**Product:** a beginner's radio-controlled stunt quadcopter with a camera.

**Who and why**
- Children and first-time pilots who want flips and their own video. They crash often, so it must survive and be repairable at home.

**Targets**
- 100,000 a year
- Packs ready to fly in 360 x 360 x 70 mm
- 110 g ready to fly
- 6 minutes of hover at about 17 W
- Full-throttle lift at least 1.4 times the weight on a fresh charge
- 100 flights before any drive wears out
- Records 720p video to a microSD card (15 x 11 x 1 mm), which comes out without tools
- The pilot can tell front from rear in the air

**Use and abuse**
- Indoors and in calm air outdoors, up to 35 C
- Falls of 1 m on to a hard floor
- A flat wall met at 1.5 m/s must not reach the rotors
- Rotors and whatever shields them are replaced with a small screwdriver

**Must work with**
- Our 2.4 GHz transmitter, at 30 m
- Our USB charger: 3.7 V lithium polymer, BT2.0 plug, charged outside the craft

**Safety**
- EN 71 and EN 62115: the battery opens only with a tool, and the cover's fastener stays with it
- A blocked rotor shuts the drives down

**Cost**
- USD 13 ex works, without transmitter and charger

**Who makes it**
- We are a toy maker with our own toolroom, stamping, die casting, plastics moulding, board assembly, printing and packing lines. Local suppliers offer turned, headed and sintered parts, springs, extrusions, wire forms, foam, small motors and cells.

The designer's answer:

Heights are from the seam between the body halves. Distances along an arm are from the craft's centre.

**1. What the rotors must lift**

The budget is 110 g, but the layout below comes to about 125 g, so I load everything with 125 g. Each rotor then hovers at 31 g, or 0.30 N. A 1 m fall brings 0.125 x 9.81 x 1 = 1.2 J. A wall at 1.5 m/s brings 0.5 x 0.125 x 1.5² = 0.14 J.

**2. Large, slow rotors**

- The rotors are 141.5 mm across, on axes 106 mm from the centre. Neighbouring axes are 106 x √2 = 149.9 mm apart, which leaves 8.4 mm between discs.
- Ideal hover power is T^1.5 / √(2ρA) = 0.85 W per rotor. Rotors of half the diameter, driven directly, need twice that and would cost the flight time.
- Rotors of 160 mm would bring the packed side from 320 to about 357 mm, with no room for packing.

**3. Brushed motors behind one gear stage**

- Brushless motors would last longer, but each needs a three-phase controller. The USD 13 aim rules them out. A 7 x 20 mm coreless motor needs one transistor.
- It gives 0.74 mN m per ampere above its 0.3 A idle current. At the 2.5 A limit that is 1.6 mN m, while the rotor needs an estimated 4.3 mN m in hover. It needs a reducer.
- At 7 to 1 and 90% efficiency, hover takes 4.3 / (7 x 0.9 x 0.74) + 0.3 = 1.2 A. At 5 to 1 it takes 1.6 A, with 1.7 times the winding heat.
- At 9 to 1, the 5,200 rpm of full throttle asks 46,800 rpm of a motor that idles at 48,000. So 7 to 1 it is: 10 and 70 teeth of module 0.3, 12 mm between centres.
- The current limit gives 2.2 x 0.74 x 7 x 0.9 = 10 mN m at the rotor, against about 6.8 at full throttle.

**4. One piece holds the gear centres**

- Bores in the body halves would put two large, warping mouldings between motor and rotor. A PA6 carrier holds both instead, so one small tool sets the 12 mm.
- Its column takes two flanged bronze bushes, with outer faces 24.2 mm apart. Plain moulded holes would save eight bushes, but 100 flights are about 2.5 million turns.
- The shaft is hardened steel, 1.97 mm in 2 mm bushes. Peak torque shears its full section at 16 x 10 / (π x 1.97³) = 6.7 MPa, so crashes matter more than torque. The weakest section is at the 1.25 mm cross hole, and its stress in a fall has yet to be worked out.
- Lift draws the gear's hub against the lower bush. At rest the shaft stands on a pad in the pod. Total end float is 0.6 mm.

**5. A body that is also the frame**

- A flat plate with tubes and a cover needs joints at every arm. Two ABS shells form a closed X section, hide the arms' wires and clamp the carriers with twelve screws from below.
- Walls are 0.95 mm. From a central gate to a pod's end is about 126 mm in plan, or 132 wall thicknesses. At 0.7 mm it would be 179, a risk with one gate. The mass that this costs stays open until more gates allow thinner walls.
- Feet under the pods reach 25.5 mm below the seam, and the camera 22.4 mm. That leaves 3.1 mm without tall skids.

**6. Keeping walls off the blades**

- Full rings with 10 mm of clearance do not fit the 8.4 mm gaps between discs, and their inner halves would guard where no flat wall reaches.
- Each PP guard is an outer fan. Its rim covers both sides of the craft's square outline and stands at least 10 mm outside the blade tips.
- The rim's top is at 27.5 mm and the blade tips are above 34 mm. A wall's push lifts the rim as well as bending it inward, so the 10 mm gap must take up all its give. The price of the low rim is that a thin object at blade height is not stopped. That can be a child's finger or face, so before release the rim must rise to the height of the blade tips and run on round the discs until neighbouring guards meet. How far it then gives at a wall, and what it adds in mass, has to be worked out.

**7. Cell, current and a door for children**

- Hover draws about 4.6 A from the cell, a little under the motors' 4 x 1.2 A because they are fed in pulses: 4.6 x 3.7 = 17 W. Six minutes use 0.46 Ah, so I take a 500 mAh cell. Its 25 C rating allows 12.5 A, against 7.5 A at full throttle and 10.3 A with all motors at their limit.
- The bay takes cells up to 43 mm long and 9 mm thick. Foam takes up the difference. The BT2.0 pair is joined outside and laid behind the cell.
- The door has a tongue in front and one necked M2 screw behind, in a brass insert. The door's tapped lip keeps the screw.
- A motor held at 2.5 A for 0.5 s counts as blocked, and all four stop.

**8. Camera, lights and wires**

- The bought camera module hangs under the door, looking forward between two arms. Its card stands 1 mm proud in a scallop.
- Red lights sit under the front arms and green under the rear.
- Motor and light pairs run inside the arms, where slots in the ribs pinch the motor pair over the light pair. Their sockets have different pitches, so they cannot be swapped. No wire crosses a moving joint.
- The aerial is a bent wire with 30.7 mm above the board, a quarter wave at 2.44 GHz.

**Making 100,000 a year**

- Shells, door, camera housing: moulded ABS, parted so that bosses and pockets draw straight, with 0.7 degrees of draft on most of them. The lower shell's sprue is drilled out of the bay's roof, so no stub meets the cell.
- Propellers and guards: moulded PP, which bends before it breaks. The propeller needs one side core for its cross screw.
- Carrier and pinion: moulded PA6. Main gear: moulded acetal. Each gear's teeth and bore lie in one mould half, so they run true.
- Lenses: moulded polystyrene, one tool for both colours.
- Shaft: wire cut and pointed in a header, knurled, cross-drilled, hardened and ground.
- Boards: FR4, etched, placed and reflowed. Foam: die-cut.
- Bought: motors, bushes, cell, camera module, card, switch, connectors, aerial, screws and insert.

**Assembly**

1. Press the bushes into the carriers. Press each gear on its shaft and push the shaft up through the bushes. Press the pinions on the motors and the motors into their sleeves.
2. Fit insert, the foam ahead of the cell, lenses and light strips in the lower shell, then the four drives.
3. Screw down the flight board, plug in the leads and press them into their slots.
4. Close the upper shell and drive its screws from below.
5. Fit the guards, then the propellers with their cross screws.
6. Load the cell and its plug. Fit the door with its foam and camera, and plug in the camera.

A propeller or guard comes off with one screw. A motor costs more work: the propellers come off first, then twelve screws.

**Check against the brief**

- Volume: to be tested. If a shot takes 40 s, each one-cavity shell tool needs about 1,100 hours a year.
- Packed size: met, 320 x 320 x 62.5 mm.
- Mass: missed, about 125 g against 110 g. Shells, door and lenses make up 53 g. Before release the shells must get thinner walls, with a gate in each arm to fill them. At 0.7 mm that saves at most 53 x 0.25 / 0.95 = 14 g and weakens them in a fall, so other parts must get lighter too. The model has none of these changes yet, nor the higher, joined-up guard rims: it still has the 0.95 mm walls, the single central gate and the low rims with gaps between neighbouring guards.
- Hover for 6 minutes at 17 W: to be tested. It takes 92% of the cell's charge, so an aged cell will fall short. The craft must get lighter, or a cell of more charge must be found that fits the bay.
- Lift: 4 x 49 / 125 = 1.6 on a fresh charge, an estimate to be tested. It falls to about 1.3 as the cell empties. Flips are not shown yet: the roll rate and the height lost must be calculated, then flown.
- 100 flights: to be tested. Brushes and pinion are the likely limits. The flights add up to 10 hours at about 29,000 rpm; the motor's maker must confirm that brush life, or another motor is needed.
- Video and card: met by the module and the open slot, though the card clears the door's screw by only about 1 mm on its way out.
- Front and rear: met by the coloured lights.
- Use at 35 C: to be tested. The motors may reach about 75 C, so their sleeves are slit for the rotor's wash.
- 1 m fall and wall at 1.5 m/s: to be tested.
- Home repair: met for propellers and guards.
- Charger: met with the 3.7 V cell and BT2.0 plug. Range of 30 m: to be tested.
- Battery access: met in layout. EN 71 and EN 62115 as a whole: missed, as a child's finger or face can reach the blades over the low rims and through the gaps between them. All else in the two standards: to be tested.
- Blocked rotor: shutdown is provided, to be tested.
- Cost: not costed. Brushed motors, single-piece shells and one carrier design for all four drives serve it.

design.py (build123d, millimetres) builds the pieces and their assembly, and ends with product, the parts list, where each made piece names the folder of its shop programs. Its other words: bodies: what moves as one, the first standing still; joins: how the copies of a body hold; joints: a tree, each at 0 in the pose drawn; holds_by: the pair that keeps a setting, or hand, or load; couples: gears, screws, belts and cables; cables: drawn only; order: each copy with the way it comes from, and how far; show: about six seconds of the product at work; yearly: how many are made in a year; spec: the ratings, loads, sizes and flows of such a product; drives: what moves each axis; balances: it walks, flies, swims or balances. Part 1 of 2:

FILE: design.py
"""Toy stunt quadcopter with camera: four geared coreless drives in a two-part X shell."""
import collections
import functools
import math

from build123d import *


# Shells, belly and board are drawn with x forward, y to the left and z = 0 at the seam; what sits on an arm, with x along that arm.
DRAFT = 0.7
SLOPE = math.tan(math.radians(DRAFT))
WALL = 0.95
LEAD = 0.3  # the chamfer that leads a pin, peg or boss into its hole
UP, DOWN = 1, -1
BASE = (Align.CENTER, Align.CENTER, Align.MIN)

# Layout. For each arm: its direction, the rotor's sense (1 is anticlockwise) and the angle at which its blades stand
HEADING = 225
ARMS = {"front left": (45, -1, 292), "front right": (-45, 1, 181), "rear right": (-135, -1, 314), "rear left": (135, 1, 224)}
ROTOR_X = 106

# Gear stage, 7 to 1
MODULE, PINION_TEETH, GEAR_TEETH, SHIFT, BACKLASH, DEDENDUM = 0.3, 10, 70, 0.35, 0.1, 1.4
CENTRES = MODULE * (PINION_TEETH + GEAR_TEETH) / 2
MOTOR_X = ROTOR_X - CENTRES

# Body: the rim from the waist to the neck, then for the back and the belly: height at the centre and far out,
# the radius at which it is halfway down, how abruptly it falls there, and how full the section is
RIM = [(22.6, 22.6), (34, 16), (50, 13.2), (66, 10.4), (84, 8.3)]
CROWN = {UP: (18, 8.5, 40, 2, 3.3), DOWN: (12.7, 6.3, 62, 5, 2.8)}
LEAN = 0.03  # the draft of the flanks at the seam
NECK = [(79, 9.2, 11, 8.3), (83, 9.1, 10.9, 8.3), (87, 9.2, 10.5, 8.2), (91, 9.9, 9.3, 8), (96, 11.5, 6, 7)]  # x, half width, height, depth
NECK_FULL = 3.1
GILL_PITCH, GILL_W, GILL_L, GILL_STAGGER = 2.6, 1.1, 6, 0.4
GILLS = {UP: (49, 9.2, 4.5), DOWN: (39.5, 6.6, 7.5)}  # x and inner end of the middle one, and the height at which they end

# Pods
POD_X, POD_R = 107.8, 17.8
POD = {UP: (8, 4, 2), DOWN: (12.5, 5.5, 5)}  # height, edge radius, lean of the side
HOOD_X, HOOD_R, HOOD_TOP, HOOD_MOUTH, HOOD_BLEND = 93, 6.4, 17, 94.6, 1.5
WELL_X, WELL_R, WELL_DEPTH = 92.3, 6.9, 13  # room for the pinion
SLOT_R = 3.6  # round the bearing column
FLOOR_HOLE_D, FLOOR_HOLE_R, FLOOR_HOLE_SPREAD = 3.4, 6.5, 20  # two between each pair of the foot's fins
FOOT_DEPTH, FOOT_D, FIN_T, FIN_R, FIN_ANGLES = 25.5, 3.2, 1.1, 10, (0, 120, 240)  # the feet keep the camera 3 off the ground

# Tapping screws: diameter, length, pilot, clearance hole, boss
SCREW_D, SCREW_L, POD_SCREW_L, PILOT, CLEAR, BOSS_D = 1.7, 5, 8, 1.35, 1.9, 3.4
SMALL_D, SMALL_L, SMALL_PILOT, SMALL_CLEAR, SMALL_BOSS_D = 1.4, 5, 1.1, 1.6, 3
CROSS_D, CROSS_L, CROSS_PILOT = 1.2, 5, 0.95
SINK_D, SINK_FLOOR, SPIGOT, SPIGOT_PLAY = 3.6, 1.2, 1.2, 0.25  # the wells in which the shell screws sit
ARM_SCREWS = [(33, 6.5), (76, 3)]  # x, and the height at which the bosses meet
PILOT_DEPTH = 6
RIB_T, RIB_TOP, TOOTH_H, TOOTH_W = 0.95, -0.5, 2, 2
NOTCH_Y, NOTCH_W, NOTCH_Z = 4.3, 1.4, -4.2  # slots that pinch a motor's twisted pair, 1.6 across, over the light's

# Drive below the pod's top
MOTOR_D, MOTOR_L, MOTOR_SHAFT_D, MOTOR_SHAFT_L, MOTOR_Z = 7, 20, 1, 5, -6.5
MOTOR_FLOAT = 0.3  # between the motor's tail and the ribs in its hood
PINION_Z, PINION_L, PINION_BORE, PINION_GRIP = -10.9, 3.5, 0.99, 0.91
GEAR_Z, GEAR_W, GEAR_RIM_R, GEAR_HUB_D, GEAR_HUB_L, GEAR_BORE, GEAR_SPOKES = -10.2, 2, 8.7, 4.4, 3.6, 1.89, 6
BUSH_BORE, BUSH_D, BUSH_L, BUSH_FLANGE_D, BUSH_FLANGE_T, BUSH_PLAY = 2, 3.5, 2.5, 4.6, 0.6, 0.03
SHAFT_D, SHAFT_L, CROSS_Z, CROSS_HOLE = BUSH_BORE - BUSH_PLAY, 38, 24.5, 1.25
FLAT_Z, FLAT_DEPTH, SHAFT_PLAY = 21, 0.35, 0.04  # the flat that clocks the propeller, and the play in the propeller's bore
END_FLOAT, THRUST_D = 0.6, 3  # between the lower bush and the thrust pad on the pod's floor
COLUMN_D, COLUMN_BORE, COLUMN_TOP = 5, 2.9, 17.3
COLUMN_FOOT = GEAR_Z + GEAR_HUB_L + END_FLOAT / 2 + BUSH_FLANGE_T
SLEEVE_D, SLEEVE_BORE, SLEEVE_GRIP, SLEEVE_TOP, SLEEVE_FLOOR, SLIT_W, WEB_TOP = 9, 7.2, 6.91, 11, 0.8, 2.6, 10.6
DECK_R, DECK_T, DECK_W, DECK_SPOKE_W, GUSSET_R, GUSSET_Z = 14, 1.6, 1, 2.2, 10.8, -5.4
POD_SCREW_ANGLE, DECK_PIN_ANGLE, PIN_D, PIN_HOLE = -11, 100, 1.4, 1.65

# Propeller: x, chord seen from above, drop of the trailing edge, thickness
HUB_TOP, HUB_D, HUB_T, HUB_HOLE_D, HUB_HOLE_DEPTH = 37, 8.4, 3, 3.4, 8
STEM_D, STEM_FOOT, STEM_VENT_D = 5.7, COLUMN_TOP + BUSH_FLANGE_T + END_FLOAT, 1
BLADE = [(0, 19, 8, 1.1), (17.5, 19, 9.6, 0.9), (44, 15.2, 5.5, 0.85), (72, 11.2, 1.4, 0.8)]
BLADE_LEAD, BLADE_TIP, BLADE_TIP_R, BLADE_CAMBER = 4, 70.6, 2.5, 1.6
BLADE_ROOT = [(1, -3.4), (9, -7.9)]  # the trailing edge from the hub toward its corner
CROSS_SEAT, CROSS_SINK_D = 2.15, 2.5

# Guard, about the rotor's axis
GUARD_R, GUARD_CENTRE, GUARD_ANGLE, GUARD_CORNER_R = 78, 7.5, 52, 4
GUARD_FOOT_Z, GUARD_RIM_Z, GUARD_LEVEL_R = 10, 26, 14
SPOKE_D, GUARD_RIM_D, GUARD_ARC_D = 2.6, 3.2, 2.8
POST_X, POST_Y, POST_D, POST_TOP = 8.6, 11.6, 4.3, 12.5
EYE_X, EYE_D, EYE_SINK_D, EYE_FOOT, EYE_SEAT = 17.8, 4.7, 2.9, 8.3, 9.6
PEG_D, PEG_HOLE, PEG_L = 2.4, 2.55, 6

# Lights under the arms
LENS_X, LENS_L, LENS_W, LENS_SEAT, LENS_DEPTH, LENS_TILT, LENS_T = 55, 22, 8, -6.5, 5.2, 6, 0.9
LENS_FIX = 14  # from its middle to the screw and to the pin
STRIP_L, STRIP_W, STRIP_T, STRIP_PAD_X, STRIP_PAD_Y, WIRE_HOLE = 33, 6.4, 0.8, -7.5, 1, 0.7

# Cell, its bay and the door
CELL_L, CELL_W, CELL_T, CELL_ROOM = 42, 25, 8, 44  # the bay takes cells to 43 long and 9 thick
BAY_REAR, BAY_FRONT, BAY_W, BAY_SEAT, BAY_ROOF, BAY_CORNER, PLINTH = -25.5, 25.5, 26.2, -13, -2.5, 0.8, 1.4
STOP_X, STOP_Y, STOP_Z = BAY_FRONT - CELL_ROOM, 3, -11  # the wall between the cell and its plug; the leads pass its end
CELL_X = STOP_X + 0.1 + CELL_L / 2
FINGER_W, FINGER_SPAN, FINGER_CORNER, FINGER_Z = 15, 37, 6, -5.5  # hollows in which finger and thumb take the cell by its sides
VENTS, VENT_W, VENT_CORNER, SPRUE_HOLE = [(-16.5, -5.5), (5.5, 23)], 20, 2, 5  # in the bay's roof
DOOR_T, DOOR_LAP, DOOR_SLIDE, RAIL_H, RAIL_T = 1, 1.1, 2, 1.2, 1.1
KEEPER_X, TONGUE_L, TONGUE_W, TONGUE_PLAY = BAY_FRONT + 1.3, 1.5, 10, 0.15  # the door's tongue lies in a keeper ahead of the bay
DOOR_SCREW_X, DOOR_SCREW_D, DOOR_SCREW_PITCH, DOOR_SCREW_L, DOOR_THREAD_L, DOOR_NECK_D, DOOR_HEAD_D, DOOR_HEAD_H = -28.2, 2, 0.4, 7, 3, 1.4, 4, 1.6
DOOR_BOSS_D, DOOR_LIP_T = 4.4, 1  # the lip is tapped M2: the thread is run through it once, and it then keeps the screw in the door by its neck
INSERT_D, INSERT_L, INSERT_BOSS_D = 3, 3, 5.4  # heat-set insert M2 x 3
DOOR_HEAD_Z = BAY_SEAT + DOOR_THREAD_L - DOOR_SCREW_L
PAD, BUFFER = (26, 16, 3.5, 3), (6, 20, 2.5, 1.5)  # length, width, thickness and corner of the foam under the cell, and of that ahead of it

# Camera under the door
CAMERA_X, CAMERA_L, CAMERA_W, CAMERA_HALF, CAMERA_WALL, CAMERA_EAR_Y, EAR_T = 7, 34, 17, 4.2, 1.1, 11.3, 1.1
CAMERA_Z = BAY_SEAT - DOOR_T - CAMERA_HALF
MODULE_L, MODULE_W, MODULE_T, MODULE_X, OPTIC_D, OPTIC_BLOCK = 24, 13.6, 0.8, -2, 5, 6
MODULE_PINS = [(4, 4.3), (4, -4.3)]
CARD_L, CARD_W, CARD_T, CARD_Z = 15, 11, 1, 0.2  # microSD
CARD_PROUD, SCALLOP_R, SCALLOP_DEPTH = 1, 9, 1.5  # a fingertip follows the card into the scallop, and trips the slot's latch
CAMERA_LEAD_D, CAMERA_LEAD_X, CAMERA_LEAD_Z = 1.6, -10, -1.7

# Flight board
BOARD_Z, BOARD_T, BOARD_REAR, BOARD_FRONT, BOARD_W = 0.5, 1, -26.5, 20, 31
BOARD_FIX_X, BOARD_FIX_Y, BOARD_HOLE, BOARD_EAR = 12, 18, 2, 6
BOARD_SCREWS = [(BOARD_FIX_X, BOARD_FIX_Y), (-BOARD_FIX_X, BOARD_FIX_Y), (-BOARD_FIX_X, -BOARD_FIX_Y)]
BOARD_PIN = (BOARD_FIX_X, -BOARD_FIX_Y)
SWITCH_X, SWITCH_Y, SWITCH_TAB_W, SWITCH_MID, SWITCH_TRAVEL, SWITCH_PINS, SWITCH_LEGS = 5.2, -27.7, 22, 2.2, 2, (-2, 0, 2), (-4.1, 4.1)
SWITCH_PIN_HOLE, SWITCH_LEG_HOLE = 0.9, 1.5
# Connectors: pins, pitch, width, height of the socket, height with its plug, holes in the board. No plug fits another's socket.
Connector = collections.namedtuple("Connector", "count pitch width height mated hole")
MOTOR_PLUG = Connector(2, 2, 4.4, 6, 8, 0.8)  # 2 mm wire-to-board, 3 A
LIGHT_PLUG = Connector(2, 1.25, 3.2, 4.2, 5.7, 0.5)  # 1.25 mm wire-to-board
CAMERA_PLUG = Connector(4, 1.25, 3.2, 4.2, 9.2, 0.5)  # the same, side entry, with a moulded grip
CELL_PLUG = Connector(2, 2, 3.6, 8, 14, 1.1)  # BT2.0, on leads
CORNERS = [(math.copysign(1, math.cos(math.radians(a))), math.copysign(1, a)) for a, _, _ in ARMS.values()]
MOTOR_SOCKETS = [(12.5 * i, 12.5 * j, 90 + 90 * i) for i, j in CORNERS]  # x, y, angle; pin 1, plus, is the outer one
LIGHT_SOCKETS = [(17.3 * i, 7.5 * j, 90) for i, j in CORNERS]
CAMERA_SOCKET, CAMERA_SOCKET_BACK, CAMERA_SOCKET_DROP = (-6, SWITCH_Y, 0), 0.9, 2.2  # beside the switch: its pins, and its body from there
POWER_PADS, AERIAL_PAD = [(-24.7, -8.4), (-23.4, -11.2)], (18.2, 2.6)  # plus and minus of the cell's pigtail
STOW = ((BAY_REAR + STOP_X - RIB_T) / 2, 8, BAY_SEAT + CELL_PLUG.width / 2)  # the back of the cell's socket, as it lies behind the cell
AERIAL_D, AERIAL_RISE, AERIAL_RUN = 0.6, 10, 22  # with its bend, a quarter wave at 2.44 GHz


def polar(r, angle, x=0):
    return x + r * math.cos(math.radians(angle)), r * math.sin(math.radians(angle))


ON_ARMS = [Rot(0, 0, angle) for angle, _, _ in ARMS.values()]
POD_SCREW = polar(DECK_R, POD_SCREW_ANGLE, ROTOR_X)
DECK_PINS = [polar(DECK_R, way * DECK_PIN_ANGLE, ROTOR_X) for way in (1, -1)]
PEGS = [(ROTOR_X + POST_X, way * POST_Y) for way in (1, -1)]


def post(d, root, tip, mode=Mode.ADD):
    """A drafted boss, or the hole that a drafted core pin leaves: d across at height tip, wider toward root."""
    radii = (d / 2 + abs(tip - root) * SLOPE, d / 2)
    with Locations((0, 0, min(root, tip))):
        Cone(*(radii if root < tip else radii[::-1]), abs(tip - root), align=BASE, mode=mode)


def peg(d, root, tip):
    """A drafted pin or boss with a lead-in chamfer at its tip."""
    way = math.copysign(1, tip - root)
    post(d, root, tip - way * LEAD)
    with Locations(Plane((0, 0, tip), z_dir=(0, 0, -way))):
        Cone(d / 2 - LEAD, d / 2, LEAD, align=BASE)


def lead_in(d, face, way, mode=Mode.SUBTRACT):
    """The countersink of a hole that runs up or down from the height face."""
    with Locations(Plane((0, 0, face), z_dir=(0, 0, way))):
        Cone(d / 2 + LEAD, d / 2 - LEAD, 2 * LEAD, align=BASE, mode=mode)


def bore(d, low, high, mode=Mode.SUBTRACT):
    with Locations((0, 0, low)):
        Cylinder(d / 2, high - low, align=BASE, mode=mode)


def block(length, width, root, tip, corner=0):
    """A drafted rib or pocket: length by width at height tip, larger toward root."""
    with BuildPart() as part:
        for z, more in ((root, abs(tip - root) * SLOPE), (tip, 0)):
            with BuildSketch(Plane.XY.offset(z)):
                if corner:
                    RectangleRounded(length + 2 * more, width + 2 * more, corner + more)
                else:
                    Rectangle(length + 2 * more, width + 2 * more)
        loft(ruled=True)
    return part.part


def beyond(side, z=0, reach=400):
    """All that lies above or below the height z."""
    return Solid.make_box(reach, reach, reach / 4, Plane((-reach / 2, -reach / 2, z - (side < 0) * reach / 4)))


# ---------------------------------------------------------------- skin

RIM_LINE = Edge.make_spline([Vector(*p) for p in RIM], [Vector(1, -1), Vector(1, -0.12)])
QUARTER = [math.sin(math.radians(7.5 * k)) for k in range(13)]


def flank(side, wall):
    """An eighth of the body: sections fan out from the arm's ridge to the rim, from the waist to the neck."""
    top, low, halfway, fall, full = CROWN[side]
    reach, sections = RIM[-1][0], []
    for k in range(13):
        ridge = Vector(reach * k / 12, 0)
        rim = RIM_LINE @ (k / 12) + (RIM_LINE % (k / 12)).cross(Vector(0, 0, 1)) * wall
        rim = Vector(reach, rim.Y) if k == 12 else rim
        points = []
        for t in QUARTER:
            p = ridge + (rim - ridge) * t
            height = low + (top - low) / (1 + (p.length / halfway) ** fall) - wall
            rise = math.sqrt(1 - abs(p.X * p.Y / (rim.X * rim.Y)) ** full) if t < 1 else 0
            points.append(p - (rim - ridge).normalized() * (LEAN * height * rise * t) + Vector(0, 0, side * height * rise))
        sections.append(Wire([Edge.make_spline(points, parameters=list(range(13)))]))
    return Shell.make_loft(sections).face()


@functools.cache
def hull(side, wall):
    """One arm's quarter of the back or the belly, as a solid."""
    flanks = [flank(side, wall)]
    flanks.append(flanks[0].mirror(Plane.XZ))
    foot = lambda edge: min(edge @ 0, edge @ 1, key=lambda p: side * p.Z)
    centre = Vector()
    arch, waists = ([face.edges().sort_by(Axis.X)[k] for face in flanks] for k in (-1, 0))
    chord, spokes = Edge.make_line(*map(foot, arch)), [Edge.make_line(centre, foot(edge)) for edge in waists]
    mast = Edge.make_line(centre, max(waists[0] @ 0, waists[0] @ 1, key=lambda p: side * p.Z))
    rims = [min(face.edges(), key=lambda e: side * (e @ 0.5).Z) for face in flanks]
    flat = [[*arch, chord], [*rims, chord, *spokes], *[[waist, spoke, mast] for waist, spoke in zip(waists, spokes)]]
    return Solid(Shell([*flanks, *[Face(Wire(edges)) for edges in flat]])).fix()


def neck(side, wall):
    """From the collar into the pod."""
    sections = []
    for k, (x, half, height, depth) in enumerate(NECK):
        x, half, height = x + wall * (k == 0), half - wall, (height if side == UP else depth) - wall
        across = [-t for t in QUARTER[:0:-2]] + QUARTER[::2]
        rises = [height * math.sqrt(1 - abs(t) ** NECK_FULL) for t in across]
        points = [Vector(x, (half - LEAN * rise) * t, side * rise) for t, rise in zip(across, rises)]
        sections.append(Wire([Edge.make_spline(points, parameters=list(range(13))), Edge.make_line(points[-1], points[0])]))
    return Solid.make_loft(sections)


def cup(x, radius, height, edge, lean, side, wall):
    """A round body with a leaning side and a rounded edge."""
    slope, top = math.tan(math.radians(lean)), height - wall
    with BuildPart() as part:
        with BuildSketch(Plane.XZ):
            with BuildLine():
                Polyline((x, 0), (x + radius - wall, 0), (x + radius - wall - top * slope, top * side), (x, top * side), close=True)
            make_face()
            fillet(vertices().filter_by(lambda v: v.X > x + 1 and v.Y * side > 1), max(edge - wall, 0.3))
        revolve(axis=Axis((x, 0, 0), (0, 0, 1)), revolution_arc=360)
    return part.part


MOUTH = Plane((HOOD_MOUTH, 0, HOOD_TOP), z_dir=(1, 0, 0.05))  # the open face of the motor's hood


@functools.cache
def skin(side, wall=0):
    """One arm with its pod, above or below the seam, as one solid; or what lies wall inside it."""
    with BuildPart() as arm:
        if side == UP:
            add(cup(HOOD_X, HOOD_R, HOOD_TOP, 1, 1, side, wall))
            split(bisect_by=MOUTH, keep=Keep.BOTTOM)
        else:
            add(cup(WELL_X, WELL_R, WELL_DEPTH, 2, 3, side, wall))
        add(cup(POD_X, POD_R, *POD[side], side, wall))
        add(neck(side, wall))
        if side == UP and not wall:  # the hood grows out of the neck
            fillet(edges().sort_by_distance((HOOD_X - HOOD_R, 0, NECK[2][2]))[0], HOOD_BLEND)
        add(hull(side, wall))
    return arm.part


# ---------------------------------------------------------------- shells

def gills(side):
    """Three slots in each flank of an arm, staggered as the arm narrows."""
    x, y, end = GILLS[side]
    with BuildPart() as slots:
        with Locations(*[(x + k * GILL_PITCH, way * (y + GILL_L / 2 - k * GILL_STAGGER)) for k in (-1, 0, 1) for way in (1, -1)]):
            add(block(GILL_W, GILL_L, side * HOOD_TOP, side * end, 0.5))
    return slots.part


def column_slot():
    """The opening in the pod's top, from the hood round the bearing column."""
    half = HOOD_R - WALL - 0.7
    with BuildPart() as slot:
        with BuildSketch(Plane.XY.offset(POD[UP][0] - 2)):
            with BuildLine():
                Polyline((ROTOR_X, SLOT_R), (HOOD_MOUTH, half), (HOOD_MOUTH, -half), (ROTOR_X, -SLOT_R))
                ThreePointArc((ROTOR_X, -SLOT_R), (ROTOR_X + SLOT_R, 0), (ROTOR_X, SLOT_R))
            make_face()
        extrude(amount=4, dir=(0, 0, 1))
    return slot.part


def guard_holes(more=0):
    """The holes in a pod's top for the guard's pegs and screw."""
    with BuildPart() as holes:
        with Locations(*PEGS):
            post(PEG_HOLE + 2 * more, EYE_SEAT, POD[UP][0] - PEG_L)
        with Locations((ROTOR_X + EYE_X, 0)):
            post(SMALL_PILOT - 0.08 + 2 * more, EYE_SEAT, EYE_SEAT - SMALL_L - 1)
    return holes.part


def make_upper_shell():
    top = POD[UP][0]
    with BuildPart() as bosses:
        for x, meet in ARM_SCREWS:
            with Locations((x, 0)):
                peg(BOSS_D, HOOD_TOP, meet)
                post(PILOT - 0.1, meet, meet + PILOT_DEPTH, Mode.SUBTRACT)
        with Locations(POD_SCREW):
            post(BOSS_D, top, 0)
        with Locations(*DECK_PINS):  # these hold the carrier down
            post(PIN_HOLE + 2 * RIB_T + 0.1, top, 0)
            post(PIN_HOLE - 0.05, 0, top - WALL - 0.3, Mode.SUBTRACT)
            lead_in(PIN_HOLE + 0.1, 0, UP)
        with Locations(*PEGS):
            post(PEG_HOLE + 2 * RIB_T + 0.1, top, top - PEG_L)
        with Locations((ROTOR_X + EYE_X, 0)):
            post(SMALL_BOSS_D, top, EYE_SEAT - SMALL_L - 1)
        with Locations((HOOD_X, 0)), GridLocations(0, MOTOR_D + 1.4, 1, 2):  # these keep the motor in mesh
            add(block(RIB_T, 3.4, HOOD_TOP, MOTOR_Z + MOTOR_L + MOTOR_FLOAT))
        with Locations((LENS_X + LENS_L / 2, 0)):  # this backs the outer end of strip and lens against a thumb
            add(block(1.1, 5, HOOD_TOP, LENS_SEAT + LENS_T + STRIP_T + 0.2))
    with BuildPart() as arm:
        add(skin(UP))
        with Locations((ROTOR_X + EYE_X, 0)):  # the seat of the guard's eye
            post(SMALL_BOSS_D, top - 4, EYE_FOOT)
        add(skin(UP, WALL) - bosses.part, mode=Mode.SUBTRACT)
        add(bosses.part & beyond(DOWN))
        add([gills(UP), column_slot()], mode=Mode.SUBTRACT)
        add(guard_holes(), mode=Mode.SUBTRACT)
        with Locations(POD_SCREW):
            post(PILOT - 0.15, -1, top + 1, Mode.SUBTRACT)
    with BuildPart() as shell:
        with Locations(*ON_ARMS):
            add(arm.part)
    return shell.part


def rim_at(x):
    """The arm's half width at the seam."""
    return RIM_LINE.intersect(Plane.YZ.offset(x)).vertex().Y


def bay(more=0):
    """The cell's bay as a solid, with more all round."""
    with BuildPart() as room:
        with Locations(((BAY_FRONT + BAY_REAR) / 2, 0)):
            add(block(BAY_FRONT - BAY_REAR + 2 * more, BAY_W + 2 * more, BAY_SEAT - 1, BAY_ROOF + more, BAY_CORNER + more))
        add(block(FINGER_W + 2 * more, FINGER_SPAN + 2 * more, BAY_SEAT - 1, FINGER_Z + more, FINGER_CORNER + more))
    return room.part


def bay_outline(lap):
    """What laps round the bay and the door's screw: the plinth, or the door that covers it."""
    with BuildSketch() as outline:
        with Locations(((BAY_FRONT + BAY_REAR) / 2, 0)):
            RectangleRounded(BAY_FRONT - BAY_REAR + 2 * lap, BAY_W + 2 * lap, BAY_CORNER + lap)
        RectangleRounded(FINGER_W + 2 * lap, FINGER_SPAN + 2 * lap, FINGER_CORNER + lap)
        with Locations((DOOR_SCREW_X + 1, 0)):
            SlotCenterToCenter(2, INSERT_BOSS_D)
    return outline.sketch


def keeper_window():
    """The pocket for the door's tongue. It is open to the inside of the shell, from where it is moulded."""
    length = TONGUE_L + 0.3
    return Pos(KEEPER_X - 0.1 + length / 2, 0) * block(length, TONGUE_W + 0.4, BAY_ROOF, BAY_SEAT - DOOR_T - TONGUE_PLAY)


def waist_notches():
    """The notches in the right waist for the switch's lever and the camera's socket."""
    y = -RIM[0][0] * math.sqrt(2)
    return [Pos(SWITCH_X, y) * block(SWITCH_TRAVEL + 3, 6, 1, BOARD_Z - SWITCH_MID - 1.25),
            Pos(CAMERA_SOCKET[0], y) * block(plug_length(CAMERA_PLUG) + 0.5, 6, 1, BOARD_Z - CAMERA_SOCKET_DROP - CAMERA_PLUG.width / 2 - 0.2)]


def lens_window(more=0):
    return Pos(LENS_X, 0) * block(LENS_L + 0.3 + 2 * more, LENS_W + 0.3 + 2 * more, BAY_SEAT - 1, LENS_SEAT, LENS_W / 2 + 0.1 + more)


def screw_wells(more=0):
    """The wells in one arm, from outside up to the heads of its screws."""
    with BuildPart() as wells:
        for at, floor in [((x, 0), meet) for x, meet in ARM_SCREWS] + [(POD_SCREW, -DECK_T)]:
            with Locations(at):
                post(SINK_D + 2 * more, BAY_SEAT - 1, floor - SINK_FLOOR + more)
    return wells.part


def arm_rib(x):
    """A rib across the arm. Its ends stand up as chamfered teeth that line up the rims; two slots hold the leads while the shell is closed."""
    half, floor, slot = rim_at(x) - WALL - 0.3, BAY_SEAT - 1, NOTCH_W / 2
    with BuildPart() as rib:
        with BuildSketch(Plane.YZ):
            with BuildLine():
                Polyline((0, floor), (half + 2, floor), (half + 2, RIB_TOP), (half, RIB_TOP), (half, TOOTH_H - 1), (half - 2 * LEAD, TOOTH_H),
                         (half - TOOTH_W + LEAD, TOOTH_H), (half - TOOTH_W, RIB_TOP), (0, RIB_TOP), close=True)
            make_face()
            with Locations((NOTCH_Y, 0)):
                right = [(slot, NOTCH_Z), (slot + 0.03, RIB_TOP - 2 * LEAD), (slot + 0.03 + LEAD, RIB_TOP)]
                Polygon(*right, *[(-y, z) for y, z in right[::-1]], align=None, mode=Mode.SUBTRACT)
            mirror(about=Plane.YZ)
        extrude(amount=RIB_T, both=True)
        add(block(RIB_T, 2 * half + 6, floor - 1, TOOTH_H + 0.5), mode=Mode.INTERSECT)
    return rib.part


def foot():
    """A pod's foot: a stud with three fins, which lead a landing into the rim of the floor."""
    depth = POD[DOWN][0]
    floor, toe = WALL / 4 - depth, 1.5 - FOOT_DEPTH
    with BuildPart() as fin:
        with Locations((FIN_R / 2, 0)):
            add(block(FIN_R, FIN_T, floor, toe))
        split(bisect_by=Plane((FIN_R - 0.3, 0, -depth), z_dir=(toe + depth, 0, FIN_R - FOOT_D / 2)))
    with BuildPart() as part:
        post(FOOT_D, floor, -FOOT_DEPTH)
        fillet(edges().sort_by(Axis.Z)[0], 0.9)
        with Locations(*[Rot(0, 0, angle) for angle in FIN_ANGLES]):
            add(fin.part)
    return part.part


def make_lower_arm():
    """A quarter of the lower shell."""
    floor = BAY_SEAT - 1
    with BuildPart() as bosses:
        for x, meet in ARM_SCREWS:
            with Locations((x, 0)):
                add(arm_rib(x))
                post(SINK_D + 2 * RIB_T, floor, meet + SPIGOT)
                bore(BOSS_D + SPIGOT_PLAY, meet, meet + SPIGOT)
                lead_in(BOSS_D + SPIGOT_PLAY, meet + SPIGOT, DOWN)
                bore(CLEAR, meet - 2, meet)
        with Locations(POD_SCREW):
            post(SINK_D + 2 * RIB_T, floor, -DECK_T)
            bore(CLEAR, -DECK_T - 2, 0)
        with Locations(*DECK_PINS):
            post(PIN_D + 1.1, floor, -DECK_T)
            peg(PIN_D, -DECK_T, 2.3)
        with Locations((ROTOR_X, 0)):  # the shaft rests on this pad, also while its propeller is off
            post(THRUST_D, floor, GEAR_Z - END_FLOAT / 2)
        add(lens_window(RIB_T))
        with Locations((LENS_X - LENS_FIX, 0)):
            post(SMALL_BOSS_D + 1, floor, LENS_SEAT)
            bore(SMALL_PILOT, LENS_SEAT - SMALL_L + 1.1, LENS_SEAT)
        with Locations((LENS_X + LENS_FIX, 0)):
            post(SMALL_BOSS_D + 1, floor, LENS_SEAT)
            peg(PIN_D, LENS_SEAT, LENS_SEAT + 2.5)
    with BuildPart() as arm:
        add(skin(DOWN))
        add(skin(DOWN, WALL) - bosses.part, mode=Mode.SUBTRACT)
        add(bosses.part & beyond(UP))
        add([screw_wells(), lens_window(), gills(DOWN)], mode=Mode.SUBTRACT)
        with Locations(*[polar(FLOOR_HOLE_R, fin + 60 + way * FLOOR_HOLE_SPREAD, POD_X) for fin in FIN_ANGLES for way in (1, -1)]):
            bore(FLOOR_HOLE_D, floor, GEAR_Z)
        with Locations((POD_X, 0)):
            add(foot())
    return arm.part


def cell_stop():
    """The flat wall behind the cell, with a lead-in along its free edge."""
    width = BAY_W / 2 + STOP_Y + 1
    with BuildPart() as stop:
        with Locations((STOP_X - RIB_T / 2, STOP_Y - width / 2)):
            add(block(RIB_T, width, BAY_ROOF + 1, STOP_Z))
        chamfer(edges().group_by(Axis.Z)[0].sort_by(Axis.X)[-1], 0.45)
    return stop.part


def make_lower_shell():
    floor = BAY_SEAT - 1
    with BuildPart() as middle:
        add(bay(WALL))
        with Locations(*BOARD_SCREWS):
            post(BOSS_D, floor, BOARD_Z)
            post(PILOT - 0.1, BOARD_Z, BOARD_Z - 10, Mode.SUBTRACT)
        with Locations(BOARD_PIN):
            post(BOSS_D - 0.8, floor, BOARD_Z)
            peg(BOARD_HOLE - 0.25, BOARD_Z, BOARD_Z + 2)
        add(beyond(UP) + [arm * hull(DOWN, WALL / 4) for arm in ON_ARMS], mode=Mode.INTERSECT)
    with BuildPart() as plinth:  # with the keeper for the door's tongue
        extrude(Pos(0, 0, BAY_SEAT) * bay_outline(PLINTH), amount=10, taper=-DRAFT)
        length = TONGUE_L + 0.2 + RIB_T
        with Locations((KEEPER_X + length / 2, 0)):
            add(block(length, TONGUE_W + 0.4 + 2 * RIB_T, BAY_ROOF - 2, BAY_SEAT - DOOR_T - TONGUE_PLAY - RIB_T, 0.4))
        add([arm * hull(DOWN, WALL / 2) for arm in ON_ARMS], mode=Mode.SUBTRACT)
    with BuildPart() as room:  # the bay and what opens from it
        add(bay())
        add(cell_stop(), mode=Mode.SUBTRACT)
        with BuildSketch(Plane.XY.offset(BAY_ROOF - 1)):
            for rear, front in VENTS:
                with Locations(((rear + front) / 2, 0)):
                    RectangleRounded(front - rear, VENT_W, VENT_CORNER)
            Circle(SPRUE_HOLE / 2)  # left where the sprue is drilled out, so that no stub meets the cell
            with Locations((Vector(POWER_PADS[0]) + Vector(POWER_PADS[1])) / 2 + Vector(0.8, 1)):  # for the pigtail
                RectangleRounded(4, 7.5, 1)
        extrude(amount=3)
        with Locations((DOOR_SCREW_X, 0)):
            bore(INSERT_D - 0.04, floor, BAY_ROOF, Mode.ADD)
            lead_in(INSERT_D - LEAD, BAY_SEAT, UP, Mode.ADD)
        add([keeper_window(), *waist_notches()])
    with BuildPart() as shell:
        with Locations(*ON_ARMS):
            add(make_lower_arm())
        add(plinth.part)
        add(middle.part)
        add(room.part, mode=Mode.SUBTRACT)
    return shell.part


# ---------------------------------------------------------------- guard

def guard_z(radius):
    """The guard's height at a radius about the centre of its rim: level on the pod, then rising."""
    rise = max(radius - GUARD_LEVEL_R, 0) / (GUARD_R - GUARD_LEVEL_R)
    return GUARD_FOOT_Z + (GUARD_RIM_Z - GUARD_FOOT_Z) * rise ** 2.1


def rod(path, sizes):
    """A rod of oval sections (width, height), evenly spaced along a line in plan and lifted on to the guard's dish."""
    lifted = lambda p: Vector(p.X, p.Y, guard_z(math.hypot(p.X - GUARD_CENTRE, p.Y)))
    sections = []
    for k, (width, height) in enumerate(sizes):
        at, ahead = path @ (k / (len(sizes) - 1)), path % (k / (len(sizes) - 1)) * 0.1
        plane = Plane(lifted(at), x_dir=Vector(0, 0, 1).cross(ahead), z_dir=lifted(at + ahead) - lifted(at - ahead))
        sections.append(Wire([Edge.make_ellipse(width / 2, height / 2, plane)]))
    return Solid.make_loft(sections)


def make_guard():
    tip, corner = GUARD_CENTRE + GUARD_R, polar(GUARD_R, GUARD_ANGLE, GUARD_CENTRE)
    with BuildLine() as half:
        Line((POST_X, POST_Y), corner)
        RadiusArc(corner, (tip, 0), GUARD_R)
        fillet(vertices().sort_by(Axis.Y)[-1], GUARD_CORNER_R)
    spoke, bend, _ = half.edges().sort_by(Axis.X)
    rim = Edge.make_three_point_arc(bend @ 1, (tip, 0), ((bend @ 1).X, -(bend @ 1).Y))
    thin, thick = (SPOKE_D, SPOKE_D), (GUARD_RIM_D, GUARD_RIM_D - 0.2)
    swelling = [tuple(a + (b - a) * t for a, b in zip(thin, thick)) for t in (0, 0.15, 0.4, 0.65, 0.85, 0.96, 1)]
    sides = [rod(spoke, [thin] * 9), rod(bend, swelling)]
    fork = (tip - 6.7, 0)
    with BuildPart() as guard:
        with BuildLine(Plane.XY.offset(GUARD_FOOT_Z)) as arc:
            ThreePointArc((POST_X, POST_Y), (EYE_X, 0), (POST_X, -POST_Y))
        with BuildSketch(Plane(arc.line @ 0, x_dir=(0, 0, 1), z_dir=arc.line % 0)):
            Circle(GUARD_ARC_D / 2)
        sweep()
        with Locations((POST_X, POST_Y), (POST_X, -POST_Y)):
            bore(POST_D, POD[UP][0], POST_TOP, Mode.ADD)
        with Locations((EYE_X, 0)):
            bore(EYE_D, EYE_FOOT, POST_TOP, Mode.ADD)
        fillet(edges().group_by(Axis.Z)[-1], 0.7)
        add([*sides, *[side.mirror(Plane.XZ) for side in sides], rod(rim, [thick] * 13)])
        add(rod(Edge.make_line((EYE_X + 1.7, 0), fork), [thin] * 9))
        add(rod(Edge.make_line(fork, (tip - 0.7, 0)), [(width, SPOKE_D) for width in (SPOKE_D, 2.7, 3, 3.6, 4.7, 6.6, 9.6)]))
        with Locations((POST_X, POST_Y), (POST_X, -POST_Y)):
            peg(PEG_D, POD[UP][0], POD[UP][0] - PEG_L)
        with Locations((EYE_X, 0)):
            bore(EYE_SINK_D, EYE_SEAT, POST_TOP)
            bore(SMALL_CLEAR, EYE_FOOT, EYE_SEAT)
    return guard.part


# ---------------------------------------------------------------- rotor

def blade_line(x, chord, drop, thick, depth):
    """The cambered line across a blade, depth thicknesses under its back, and a little past both edges."""
    points = []
    for s in (-0.1, 0.1, 0.3, 0.5, 0.7, 0.9, 1.1):
        fall, slope = drop * max(s, 0) ** BLADE_CAMBER, BLADE_CAMBER * drop / chord * max(s, 0) ** (BLADE_CAMBER - 1)
        points.append(Vector(x, BLADE_LEAD - chord * s, HUB_TOP - 0.15 - fall - depth * thick * math.hypot(1, slope)))
    return points


def blade_sheet():
    """The twisted sheet from which a blade's outline is cut."""
    sections = []
    for row in BLADE:
        back, face = blade_line(*row, 0), blade_line(*row, 1)
        curves = [Edge.make_spline(line, parameters=list(range(len(line)))) for line in (back, face)]
        sections.append(Wire([*curves, Edge.make_line(back[0], face[0]), Edge.make_line(back[-1], face[-1])]))
    return Solid.make_loft(sections)


def shaft_seat():
    """The propeller's bore. It stops on the shaft's end, and its flat lines the screw up with the cross hole."""
    flat = (SHAFT_D + SHAFT_PLAY) / 2 - FLAT_DEPTH
    with BuildPart() as seat:
        bore(SHAFT_D + SHAFT_PLAY, STEM_FOOT, GEAR_Z + SHAFT_L, Mode.ADD)
        with BuildSketch(Plane.XZ):
            Polygon((flat + 1, FLAT_Z + 0.2), (flat, FLAT_Z + 1.2), (flat, HUB_TOP), (flat + 1, HUB_TOP), align=None)
        extrude(amount=SHAFT_D, both=True, mode=Mode.SUBTRACT)
    return seat.part


def make_propeller(sense=1):
    corner, tip = (BLADE[1][0], BLADE_LEAD - BLADE[1][1]), (BLADE_TIP, BLADE_LEAD - BLADE[-1][1])
    with BuildPart() as blade:
        with BuildSketch(Plane.XY.offset(STEM_FOOT)):
            with BuildLine():
                Polyline(corner, tip, (BLADE_TIP, BLADE_LEAD), (BLADE_ROOT[0][0], BLADE_LEAD), BLADE_ROOT[0])
                ThreePointArc(*BLADE_ROOT, corner)
            make_face()
            fillet(vertices().group_by(Axis.X)[-1], BLADE_TIP_R)
            fillet(vertices().sort_by(Axis.Y)[0], 0.8)
        extrude(amount=HUB_TOP, dir=(0, 0, 1))
        add(blade_sheet(), mode=Mode.INTERSECT)
    with BuildPart() as propeller:
        bore(HUB_D, HUB_TOP - HUB_T, HUB_TOP, Mode.ADD)
        post(STEM_D, HUB_TOP - HUB_T, STEM_FOOT)
        with PolarLocations(0, 2):
            add(blade.part)
        post(HUB_HOLE_D - 0.2, HUB_TOP, HUB_TOP - HUB_HOLE_DEPTH, Mode.SUBTRACT)
        add(shaft_seat(), mode=Mode.SUBTRACT)
        lead_in(SHAFT_D + SHAFT_PLAY, STEM_FOOT, UP)
        bore(STEM_VENT_D, STEM_FOOT, HUB_TOP)
        with Locations(Plane.YZ.location * Pos(0, CROSS_Z)):  # for the cross screw
            bore(CROSS_PILOT, -STEM_D, STEM_D)
            bore(CROSS_SINK_D, CROSS_SEAT, STEM_D)
        if sense < 0:
            mirror(about=Plane.XZ, mode=Mode.REPLACE)
    return propeller.part


def make_propeller_ccw():
    return make_propeller(1)


def make_propeller_cw():
    return make_propeller(-1)


def teeth(count, shift):
    """The outline of an involute spur gear, 20 degrees, with a tooth on +x."""
    pressure = math.radians(20)
    pitch = MODULE * count / 2
    base, root, tip = pitch * math.cos(pressure), pitch + MODULE * (shift - DEDENDUM), pitch + MODULE * (shift + 1)
    tip -= 0.1 * MODULE * (shift > 0)  # keeps a land on the pinion's teeth
    involute = lambda a: math.tan(a) - a
    half = (math.pi / 2 + 2 * shift * math.tan(pressure) - BACKLASH / MODULE / 2) / count + involute(pressure)
    flank = [(r, math.degrees(half - involute(math.acos(min(base / r, 1))))) for r in (root, (max(root, base) + tip) / 2, tip)]
    rising, falling = [polar(r, -a) for r, a in flank], [polar(r, a) for r, a in flank[::-1]]
    with BuildLine() as tooth:
        ThreePointArc(*rising)
        Line(rising[-1], falling[0])
        ThreePointArc(*falling)
        Line(falling[-1], polar(root, 360 / count - flank[0][1]))
    return Face(Wire([edge.rotate(Axis.Z, 360 * k / count) for k in range(count) for edge in tooth.edges()]))


def make_main_gear():
    with BuildPart() as gear:
        extrude(teeth(GEAR_TEETH, -SHIFT), amount=GEAR_W)
        bore(2 * GEAR_RIM_R, 0, GEAR_W)
        with PolarLocations(GEAR_RIM_R / 2 + 0.8, GEAR_SPOKES):
            Box(GEAR_RIM_R - 1, 1.2, GEAR_W - 0.6, align=BASE)
        post(GEAR_HUB_D, 0, GEAR_HUB_L)
        bore(GEAR_BORE, 0, GEAR_HUB_L)
        chamfer(edges().filter_by(GeomType.CIRCLE).group_by(Axis.Z)[-1].sort_by(SortBy.RADIUS)[0], 0.3)
    return gear.part


def make_pinion():
    with BuildPart() as pinion:
        extrude(teeth(PINION_TEETH, SHIFT), amount=PINION_L)
        bore(PINION_BORE, 0, PINION_L)
        with PolarLocations(PINION_GRIP / 2 + 0.15, 3):  # crush ribs grip the smooth shaft and spare the hub
            bore(0.3, 0, PINION_L - 0.3, Mode.ADD)
        with Locations((0, 0, PINION_L - 0.3)):
            Cone(PINION_BORE / 2, PINION_BORE / 2 + 0.1, 0.3, align=BASE, mode=Mode.SUBTRACT)
    return pinion.part


def make_rotor_shaft():
    # The end in the gear is knurled, and is drawn smooth
    with BuildPart() as shaft:
        Cylinder(SHAFT_D / 2, SHAFT_L, align=BASE)
        chamfer(edges().filter_by(GeomType.CIRCLE), 0.3, 0.2)
        with Locations((SHAFT_D / 2 - FLAT_DEPTH, 0, FLAT_Z - GEAR_Z)):
            Box(SHAFT_D, SHAFT_D, SHAFT_L, align=(Align.MIN, Align.CENTER, Align.MIN), mode=Mode.SUBTRACT)
        with Locations(Plane.YZ.location * Pos(0, CROSS_Z - GEAR_Z)):
            bore(CROSS_HOLE, -SHAFT_D, SHAFT_D)
    return shaft.part


def sleeve_slits():
    """Three slits, which let the sleeve grip the motor's can and the rotor's wash cool it."""
    slit = Pos(SLEEVE_D / 2, 0) * block(3, SLIT_W, SLEEVE_TOP + 1, 0.5)
    return [Pos(-CENTRES, 0) * Rot(0, 0, angle) * slit for angle in (60, 180, 300)]


def gusset():
    """The rib under a spoke of the carrier, deepest at the column."""
    with BuildPart() as rib:
        with Locations((GUSSET_R / 2, 0)):
            add(block(GUSSET_R, DECK_W, -DECK_T / 2, GUSSET_Z))
        split(bisect_by=Plane((GUSSET_R, 0, -DECK_T), z_dir=(GUSSET_Z + DECK_T, 0, GUSSET_R - COLUMN_D / 2 - 1)))
    return rib.part


def make_carrier():  # about the rotor's axis
    motor, floor = (-CENTRES, 0), MOTOR_Z - SLEEVE_FLOOR
    eyes = [POD_SCREW_ANGLE, DECK_PIN_ANGLE, -DECK_PIN_ANGLE]
    with BuildPart() as carrier:
        with BuildSketch(Plane.XY.offset(-DECK_T)):
            Circle(DECK_R + DECK_W / 2)
            Circle(DECK_R - DECK_W / 2, mode=Mode.SUBTRACT)
            for angle in eyes:
                with Locations(Rot(0, 0, angle)):
                    Rectangle(DECK_R, DECK_SPOKE_W, align=(Align.MIN, Align.CENTER))
                    with Locations((DECK_R, 0)):
                        Circle((CLEAR if angle == POD_SCREW_ANGLE else PIN_HOLE) / 2 + RIB_T)
        extrude(amount=DECK_T)
        with Locations(*[Rot(0, 0, angle) for angle in eyes]):
            add(gusset())
        post(COLUMN_D, 0, COLUMN_TOP)
        post(COLUMN_D + 2 * SLOPE * (COLUMN_TOP + COLUMN_FOOT), 0, COLUMN_FOOT)
        with Locations(motor):
            post(SLEEVE_D, 0, SLEEVE_TOP)
            post(SLEEVE_D + 2 * SLOPE * (SLEEVE_TOP + floor), 0, floor)
        with Locations((-(CENTRES - SLEEVE_BORE / 2 + 1) / 2, 0)):
            add(block(CENTRES - SLEEVE_BORE / 2 - 1.6, DECK_W, 0, WEB_TOP))
            add(block(CENTRES - SLEEVE_BORE / 2 - 1.6, DECK_W + 2 * SLOPE * (WEB_TOP - 5), 0, -5))
        with Locations(motor):
            post(SLEEVE_BORE, SLEEVE_TOP, MOTOR_Z, Mode.SUBTRACT)
            with PolarLocations(SLEEVE_GRIP / 2 + 0.4, 6, 30):  # crush ribs centre and grip the can in its drafted seat
                bore(0.8, MOTOR_Z, SLEEVE_TOP - 4, Mode.ADD)
                with Locations((0, 0, SLEEVE_TOP - 4)):
                    Cone(0.4, 0.1, 2, align=BASE)
            bore(MODULE * (PINION_TEETH + 4), floor, MOTOR_Z)  # the pinion passes through
        add(sleeve_slits(), mode=Mode.SUBTRACT)
        for end, way in ((COLUMN_TOP, -1), (COLUMN_FOOT, 1)):
            bore(BUSH_D - 0.06, *sorted((end, end + way * BUSH_L)))
            post(COLUMN_BORE, end, (COLUMN_TOP + COLUMN_FOOT) / 2, Mode.SUBTRACT)
            with Locations(Plane((0, 0, end), z_dir=(0, 0, way))):
                Cone(BUSH_D / 2 + 0.1, BUSH_D / 2 - 0.03, 0.4, align=BASE, mode=Mode.SUBTRACT)
        for angle in eyes:
            with Locations(polar(DECK_R, angle)):
                bore(CLEAR if angle == POD_SCREW_ANGLE else PIN_HOLE, -DECK_T, 0)
                lead_in(CLEAR if angle == POD_SCREW_ANGLE else PIN_HOLE - 0.2, -DECK_T, UP)
    return carrier.part


# ---------------------------------------------------------------- lights, door and camera housing

def lens_cup(wall):
    """The lens's bowl, whose bottom follows the arm's keel."""
    with BuildPart() as bowl:
        with BuildSketch(Plane.XY.offset(2)):
            SlotOverall(LENS_L - 2 * wall + 0.06, LENS_W - 2 * wall + 0.06)
        extrude(amount=-10, taper=1)
        split(bisect_by=Plane((0, 0, wall - LENS_DEPTH), z_dir=(-math.tan(math.radians(LENS_TILT)), 0, 1)))
        fillet(faces().sort_by(Axis.Z)[0].edges(), 2.5 - wall)
    return bowl.part


def make_lens():
    with BuildPart() as lens:
        add(lens_cup(0))
        split(bisect_by=Plane.XY, keep=Keep.BOTTOM)
        with BuildSketch():
            SlotOverall(LENS_L + 1.6, LENS_W + 1.6)
            SlotCenterToCenter(2 * LENS_FIX, SMALL_CLEAR + 2 * RIB_T + 0.2)
        extrude(amount=LENS_T)
        add(lens_cup(LENS_T), mode=Mode.SUBTRACT)
        with GridLocations(2 * LENS_FIX, 0, 2, 1):
            bore(SMALL_CLEAR, 0, LENS_T)
    return lens.part


def make_light_strip():  # the bare board, which lies with its parts down in the lens
    with BuildPart() as strip:
        with BuildSketch():
            RectangleRounded(STRIP_L, STRIP_W, 1.5)
            with GridLocations(2 * LENS_FIX, 0, 2, 1):
                Circle(SMALL_CLEAR / 2, mode=Mode.SUBTRACT)
            with Locations((STRIP_PAD_X, STRIP_PAD_Y), (STRIP_PAD_X, -STRIP_PAD_Y)):
                Circle(WIRE_HOLE / 2, mode=Mode.SUBTRACT)
        extrude(amount=STRIP_T)
    return strip.part


CAMERA_EARS = [(CAMERA_X, way * CAMERA_EAR_Y) for way in (1, -1)]


def make_battery_door():
    under = BAY_SEAT - DOOR_T
    with BuildPart() as door:
        extrude(Pos(0, 0, under) * bay_outline(DOOR_LAP), amount=DOOR_T)
        fillet(faces().sort_by(Axis.Z)[0].edges(), 0.3)
        with Locations((KEEPER_X + TONGUE_L, 0, under)):  # the tongue lies in the door's plane, clear of the cell
            Box(2 * TONGUE_L, TONGUE_W, DOOR_T, align=(Align.MAX, Align.CENTER, Align.MIN))
        chamfer(edges().group_by(Axis.X)[-1].sort_by(Axis.Z)[0], LEAD)
        with Locations(*[(CELL_X, way * (BAY_W / 2 - RAIL_T / 2 - 0.1)) for way in (1, -1)]):  # rails that guide it in the bay
            add(block(CELL_L - 6, RAIL_T, BAY_SEAT, BAY_SEAT + RAIL_H, 0.5))
        with Locations(*CAMERA_EARS):
            post(SMALL_BOSS_D, under, CAMERA_Z + EAR_T)
            bore(SMALL_PILOT, CAMERA_Z, BAY_SEAT)
        with Locations((DOOR_SCREW_X, 0)):  # the loosened screw's thread draws back into this boss, so that the door can slide
            post(DOOR_BOSS_D, under, DOOR_HEAD_Z)
            post(DOOR_SCREW_D + 0.3, BAY_SEAT, DOOR_HEAD_Z + DOOR_LIP_T, Mode.SUBTRACT)
            bore(DOOR_SCREW_D, DOOR_HEAD_Z, BAY_SEAT)
    return door.part


def foam(length, width, thickness, corner):
    # The cell squeezes both pieces by about a quarter; they are drawn as cut
    with BuildPart() as pad:
        with BuildSketch():
            RectangleRounded(length, width, corner)
        extrude(amount=thickness)
    return pad.part


def make_cell_pad():
    return foam(*PAD)


def make_cell_buffer():  # it takes up the cell's tolerance and cushions its whole end in a crash
    return foam(*BUFFER)


def camera_body(side, wall):
    with BuildPart() as body:
        with BuildSketch():
            RectangleRounded(CAMERA_L - 2 * wall, CAMERA_W - 2 * wall, 3.2 - wall)
        extrude(amount=side * (CAMERA_HALF - wall), taper=2)
        fillet(faces().sort_by(Axis.Z)[-1 if side == UP else 0].edges(), 2.2 - wall)
        with Locations((SCALLOP_DEPTH - CAMERA_L / 2 - SCALLOP_R, 0)):
            post(2 * (SCALLOP_R + wall), side * CAMERA_HALF, 0, Mode.SUBTRACT)
    return body.part


def camera_notches(side, more=0):
    """The notches in a half's rim: in front for the lens, and behind for the card (above) or on the right for the lead (below)."""
    with BuildPart() as notches:
        with Locations(Plane.YZ.offset(CAMERA_L / 2 - 2)):
            bore(OPTIC_D + 0.2 + 2 * more, 0, 3, Mode.ADD)
        if side == UP:
            with Locations((-CAMERA_L / 2, 0)):
                Box(2 * (SCALLOP_DEPTH + 2), CARD_W + 0.6 + 2 * more, 2 * (CARD_Z + CARD_T + 0.4 + more))
        else:
            with Locations((CAMERA_LEAD_X, -CAMERA_W / 2)):
                Box(CAMERA_LEAD_D + 0.2 + 2 * more, 5, 2 * (CAMERA_LEAD_D / 2 - CAMERA_LEAD_Z + 0.1 + more))
    return notches.part


def make_camera_half(side):
    inner = side * (CAMERA_HALF - CAMERA_WALL / 2)
    with BuildPart() as half:
        add(camera_body(side, 0))
        with BuildSketch():
            SlotCenterToCenter(2 * CAMERA_EAR_Y, SMALL_CLEAR + 2.6, rotation=90)
        extrude(amount=side * EAR_T)
        add(camera_body(side, CAMERA_WALL), mode=Mode.SUBTRACT)
        with Locations((0, CAMERA_EAR_Y), (0, -CAMERA_EAR_Y)):
            bore(SMALL_CLEAR, -EAR_T, EAR_T)
        with Locations(*MODULE_PINS):  # the pins pass through the module's board, which the halves clamp
            if side == UP:
                post(PIN_HOLE + 2 * RIB_T, inner, 0)
                bore(PIN_HOLE, 0, 3)
            else:
                post(PIN_D + 0.8, inner, -MODULE_T)
                post(PIN_D, -MODULE_T, 1.5)
        add(camera_notches(side), mode=Mode.SUBTRACT)
        if side == DOWN:
            with Locations((MODULE_X - MODULE_L / 2 + 1.5, 0)), GridLocations(0, MODULE_W - 4, 1, 2):
                add(block(CAMERA_WALL + 0.1, 3, inner, -MODULE_T))
    return half.part


def make_camera_top():
    return make_camera_half(UP)


def make_camera_tray():
    return make_camera_half(DOWN)


# ---------------------------------------------------------------- flight board

def pins(x, y, angle, kind):
    """Where the pins of a socket lie."""
    return [(x + dx, y + dy) for dx, dy in (polar((k - (kind.count - 1) / 2) * kind.pitch, angle) for k in range(kind.count))]


def plug_length(kind):
    return (kind.count - 1) * kind.pitch + 3


def board_outline():
    with BuildSketch() as outline:
        with Locations(((BOARD_FRONT + BOARD_REAR) / 2, 0)):
            Rectangle(BOARD_FRONT - BOARD_REAR, BOARD_W)
        with GridLocations(2 * BOARD_FIX_X, 0, 2, 1):
            Rectangle(BOARD_EAR, 2 * BOARD_FIX_Y + BOARD_EAR)
        Rectangle(SWITCH_TAB_W, 2 - SWITCH_Y, align=(Align.CENTER, Align.MAX))
        fillet(vertices(), 1.2)
    return outline.sketch

def make_flight_board():  # the bare board
    sockets = [*[(at, MOTOR_PLUG) for at in MOTOR_SOCKETS], *[(at, LIGHT_PLUG) for at in LIGHT_SOCKETS], (CAMERA_SOCKET, CAMERA_PLUG)]
    holes = [(BOARD_HOLE, [*BOARD_SCREWS, BOARD_PIN]), (WIRE_HOLE, [AERIAL_PAD]), (CELL_PLUG.hole, POWER_PADS), *[(kind.hole, pins(*at, kind)) for at, kind in sockets],
             (SWITCH_PIN_HOLE, [(SWITCH_X + x, SWITCH_Y) for x in SWITCH_PINS]), (SWITCH_LEG_HOLE, [(SWITCH_X + x, SWITCH_Y) for x in SWITCH_LEGS])]
    with BuildPart() as board:
        with BuildSketch():
            add(board_outline())
            for d, places in holes:
                with Locations(*places):
                    Circle(d / 2, mode=Mode.SUBTRACT)
        extrude(amount=BOARD_T)
    return board.part


# ---------------------------------------------------------------- bought parts

def make_screw(d, length):
    """A pan-head tapping screw with a cross recess."""
    head, high = 0.95 * d, 0.83 * d
    with BuildPart() as screw:
        with BuildSketch(Plane.XZ):
            with BuildLine():
                Polyline((0, high), (0.65 * d, high), (head, 0.48 * d), (head, 0), (d / 2, 0), (d / 2, 0.8 * d - length), (0.1 * d, -length), (0, -length), close=True)
            make_face()
        revolve(axis=Axis.Z)
        with Locations((0, 0, high)), PolarLocations(0, 2, angular_range=180):
            Box(d, 0.22 * d, d, mode=Mode.SUBTRACT)
    return screw.part


def make_door_screw():
    """A captive pan-head machine screw: its shank is thinner than its thread."""
    head, neck, thread, shoulder = DOOR_HEAD_D / 2, DOOR_NECK_D / 2, DOOR_SCREW_D / 2, DOOR_THREAD_L - DOOR_SCREW_L
    with BuildPart() as screw:
        with BuildSketch(Plane.XZ):
            with BuildLine():
                Polyline((0, DOOR_HEAD_H), (0.6 * head, DOOR_HEAD_H), (head, DOOR_HEAD_H / 2), (head, 0), (neck, 0), (neck, shoulder), (thread, shoulder),
                         (thread, LEAD - DOOR_SCREW_L), (thread - LEAD, -DOOR_SCREW_L), (0, -DOOR_SCREW_L), close=True)
            make_face()
        revolve(axis=Axis.Z)
        with Locations((0, 0, DOOR_HEAD_H)), PolarLocations(0, 2, angular_range=180):
            Box(DOOR_SCREW_D, 0.22 * DOOR_SCREW_D, DOOR_SCREW_D, mode=Mode.SUBTRACT)
    return screw.part


def make_insert():
    with BuildPart() as insert:
        bore(INSERT_D, -INSERT_L, 0, Mode.ADD)
        bore(DOOR_SCREW_D, -INSERT_L, 0)
    return insert.part


def make_motor_can():
    with BuildPart() as can:
        bore(MOTOR_D, -MOTOR_L, 0, Mode.ADD)
        fillet(edges().group_by(Axis.Z)[-1], 0.4)
        bore(2.5, 0, 0.5, Mode.ADD)
        bore(MOTOR_D - 1, -MOTOR_L, 0.4 - MOTOR_L)
        bore(MOTOR_SHAFT_D + 0.06, 2 - MOTOR_L, 0.5)
    return can.part


def make_motor_shaft():
    with BuildPart() as shaft:
        bore(MOTOR_SHAFT_D, 3 - MOTOR_L, MOTOR_SHAFT_L, Mode.ADD)
        chamfer(edges().group_by(Axis.Z)[-1], 0.1)
    return shaft.part


def make_bush():
    with BuildPart() as bush:
        bore(BUSH_FLANGE_D, 0, BUSH_FLANGE_T, Mode.ADD)
        bore(BUSH_D, -BUSH_L, 0, Mode.ADD)
        bore(BUSH_BORE, -BUSH_L, BUSH_FLANGE_T)
        chamfer(faces().sort_by(Axis.Z)[0].outer_wire().edges(), 0.2)
    return bush.part


def make_socket(kind):
    """A socket's body with its keyway, open toward z."""
    with BuildPart() as socket:
        Box(plug_length(kind), kind.width, kind.height, align=BASE)
        with Locations((0, 0, 1)):
            Box(plug_length(kind) - 1, kind.width - 1, kind.height, align=BASE, mode=Mode.SUBTRACT)
            with Locations((0, kind.width / 2)):
                Box(1, 2, kind.height, align=BASE, mode=Mode.SUBTRACT)
    return socket.part


def make_upright_socket(kind):
    with BuildPart() as socket:
        add(make_socket(kind))
        with Locations(*pins(0, 0, 0, kind)):
            bore(kind.hole - 0.1, -BOARD_T - 1, 0, Mode.ADD)
    return socket.part


def make_camera_socket():
    """It lies under the board on a foot, with its pins bent up behind it."""
    kind, pin = CAMERA_PLUG, CAMERA_PLUG.hole - 0.1
    with BuildPart() as socket:
        add(make_socket(kind))
        with Locations((0, -CAMERA_SOCKET_DROP)):
            Box(plug_length(kind), CAMERA_SOCKET_DROP - kind.width / 2, 1, align=(Align.CENTER, Align.MIN, Align.MIN))
        for x, _ in pins(0, 0, 0, kind):
            with Locations((x, 0)):
                Box(0.6, 0.6, CAMERA_SOCKET_BACK + 0.3, align=(Align.CENTER, Align.CENTER, Align.MAX))
            with Locations(Plane.XZ.location * Pos(x, -CAMERA_SOCKET_BACK)):
                bore(pin, 0, CAMERA_SOCKET_DROP + BOARD_T + 1, Mode.ADD)
    return socket.part


def make_plug(kind):
    """A plug with its key and its grip, as it sits in the socket."""
    with BuildPart() as plug:
        with Locations((0, 0, 1)):
            Box(plug_length(kind) - 1, kind.width - 0.96, kind.mated - 1, align=BASE)
            with Locations((0, kind.width / 2 - 0.5)):
                Box(0.9, 1, kind.mated - 1, align=BASE)
        with Locations((0, 0, kind.height + 0.4)):
            Box(plug_length(kind), kind.width - 0.6, kind.mated - kind.height - 0.4, align=BASE)
    return plug.part


def make_aerial():
    """A solid wire that stands in the board and is bent back under the crown."""
    with BuildPart() as aerial:
        with BuildLine(Plane.XZ) as line:
            FilletPolyline((0, -BOARD_T - 0.5), (0, AERIAL_RISE), (-AERIAL_RUN, AERIAL_RISE), radius=3)
        with BuildSketch(Plane.XY.offset(-BOARD_T - 0.5)):
            Circle(AERIAL_D / 2)
        sweep(path=line.line)
    return aerial.part


def make_cell():
    with BuildPart() as cell:
        Box(CELL_L, CELL_W, CELL_T, align=BASE)
        fillet(edges().filter_by(Axis.X), 2)
        chamfer(faces().sort_by(Axis.X)[-1].edges(), 0.4)
    return cell.part


def make_switch_body():
    with BuildPart() as body:
        with Locations((0, 0, SWITCH_MID)):
            Box(8.6, 4.5, 2 * SWITCH_MID)
            with Locations((0, -2.25)):
                Box(SWITCH_TRAVEL + 2.2, 2, 1.7, mode=Mode.SUBTRACT)
        with Locations(*[(x, 0, -1.2) for x in SWITCH_PINS]):
            Box(0.6, 0.4, 4)
        with Locations(*[(x, 0, -1) for x in SWITCH_LEGS]):
            Box(0.3, 1.1, 4)
    return body.part


def make_switch_lever():
    with BuildPart() as lever:
        with Locations((-SWITCH_TRAVEL / 2, -1.3, SWITCH_MID)):
            Box(2, 4.95, 1.5, align=(Align.CENTER, Align.MAX, Align.CENTER))
    return lever.part


CARD_X = CARD_L / 2 - CAMERA_L / 2 - CARD_PROUD
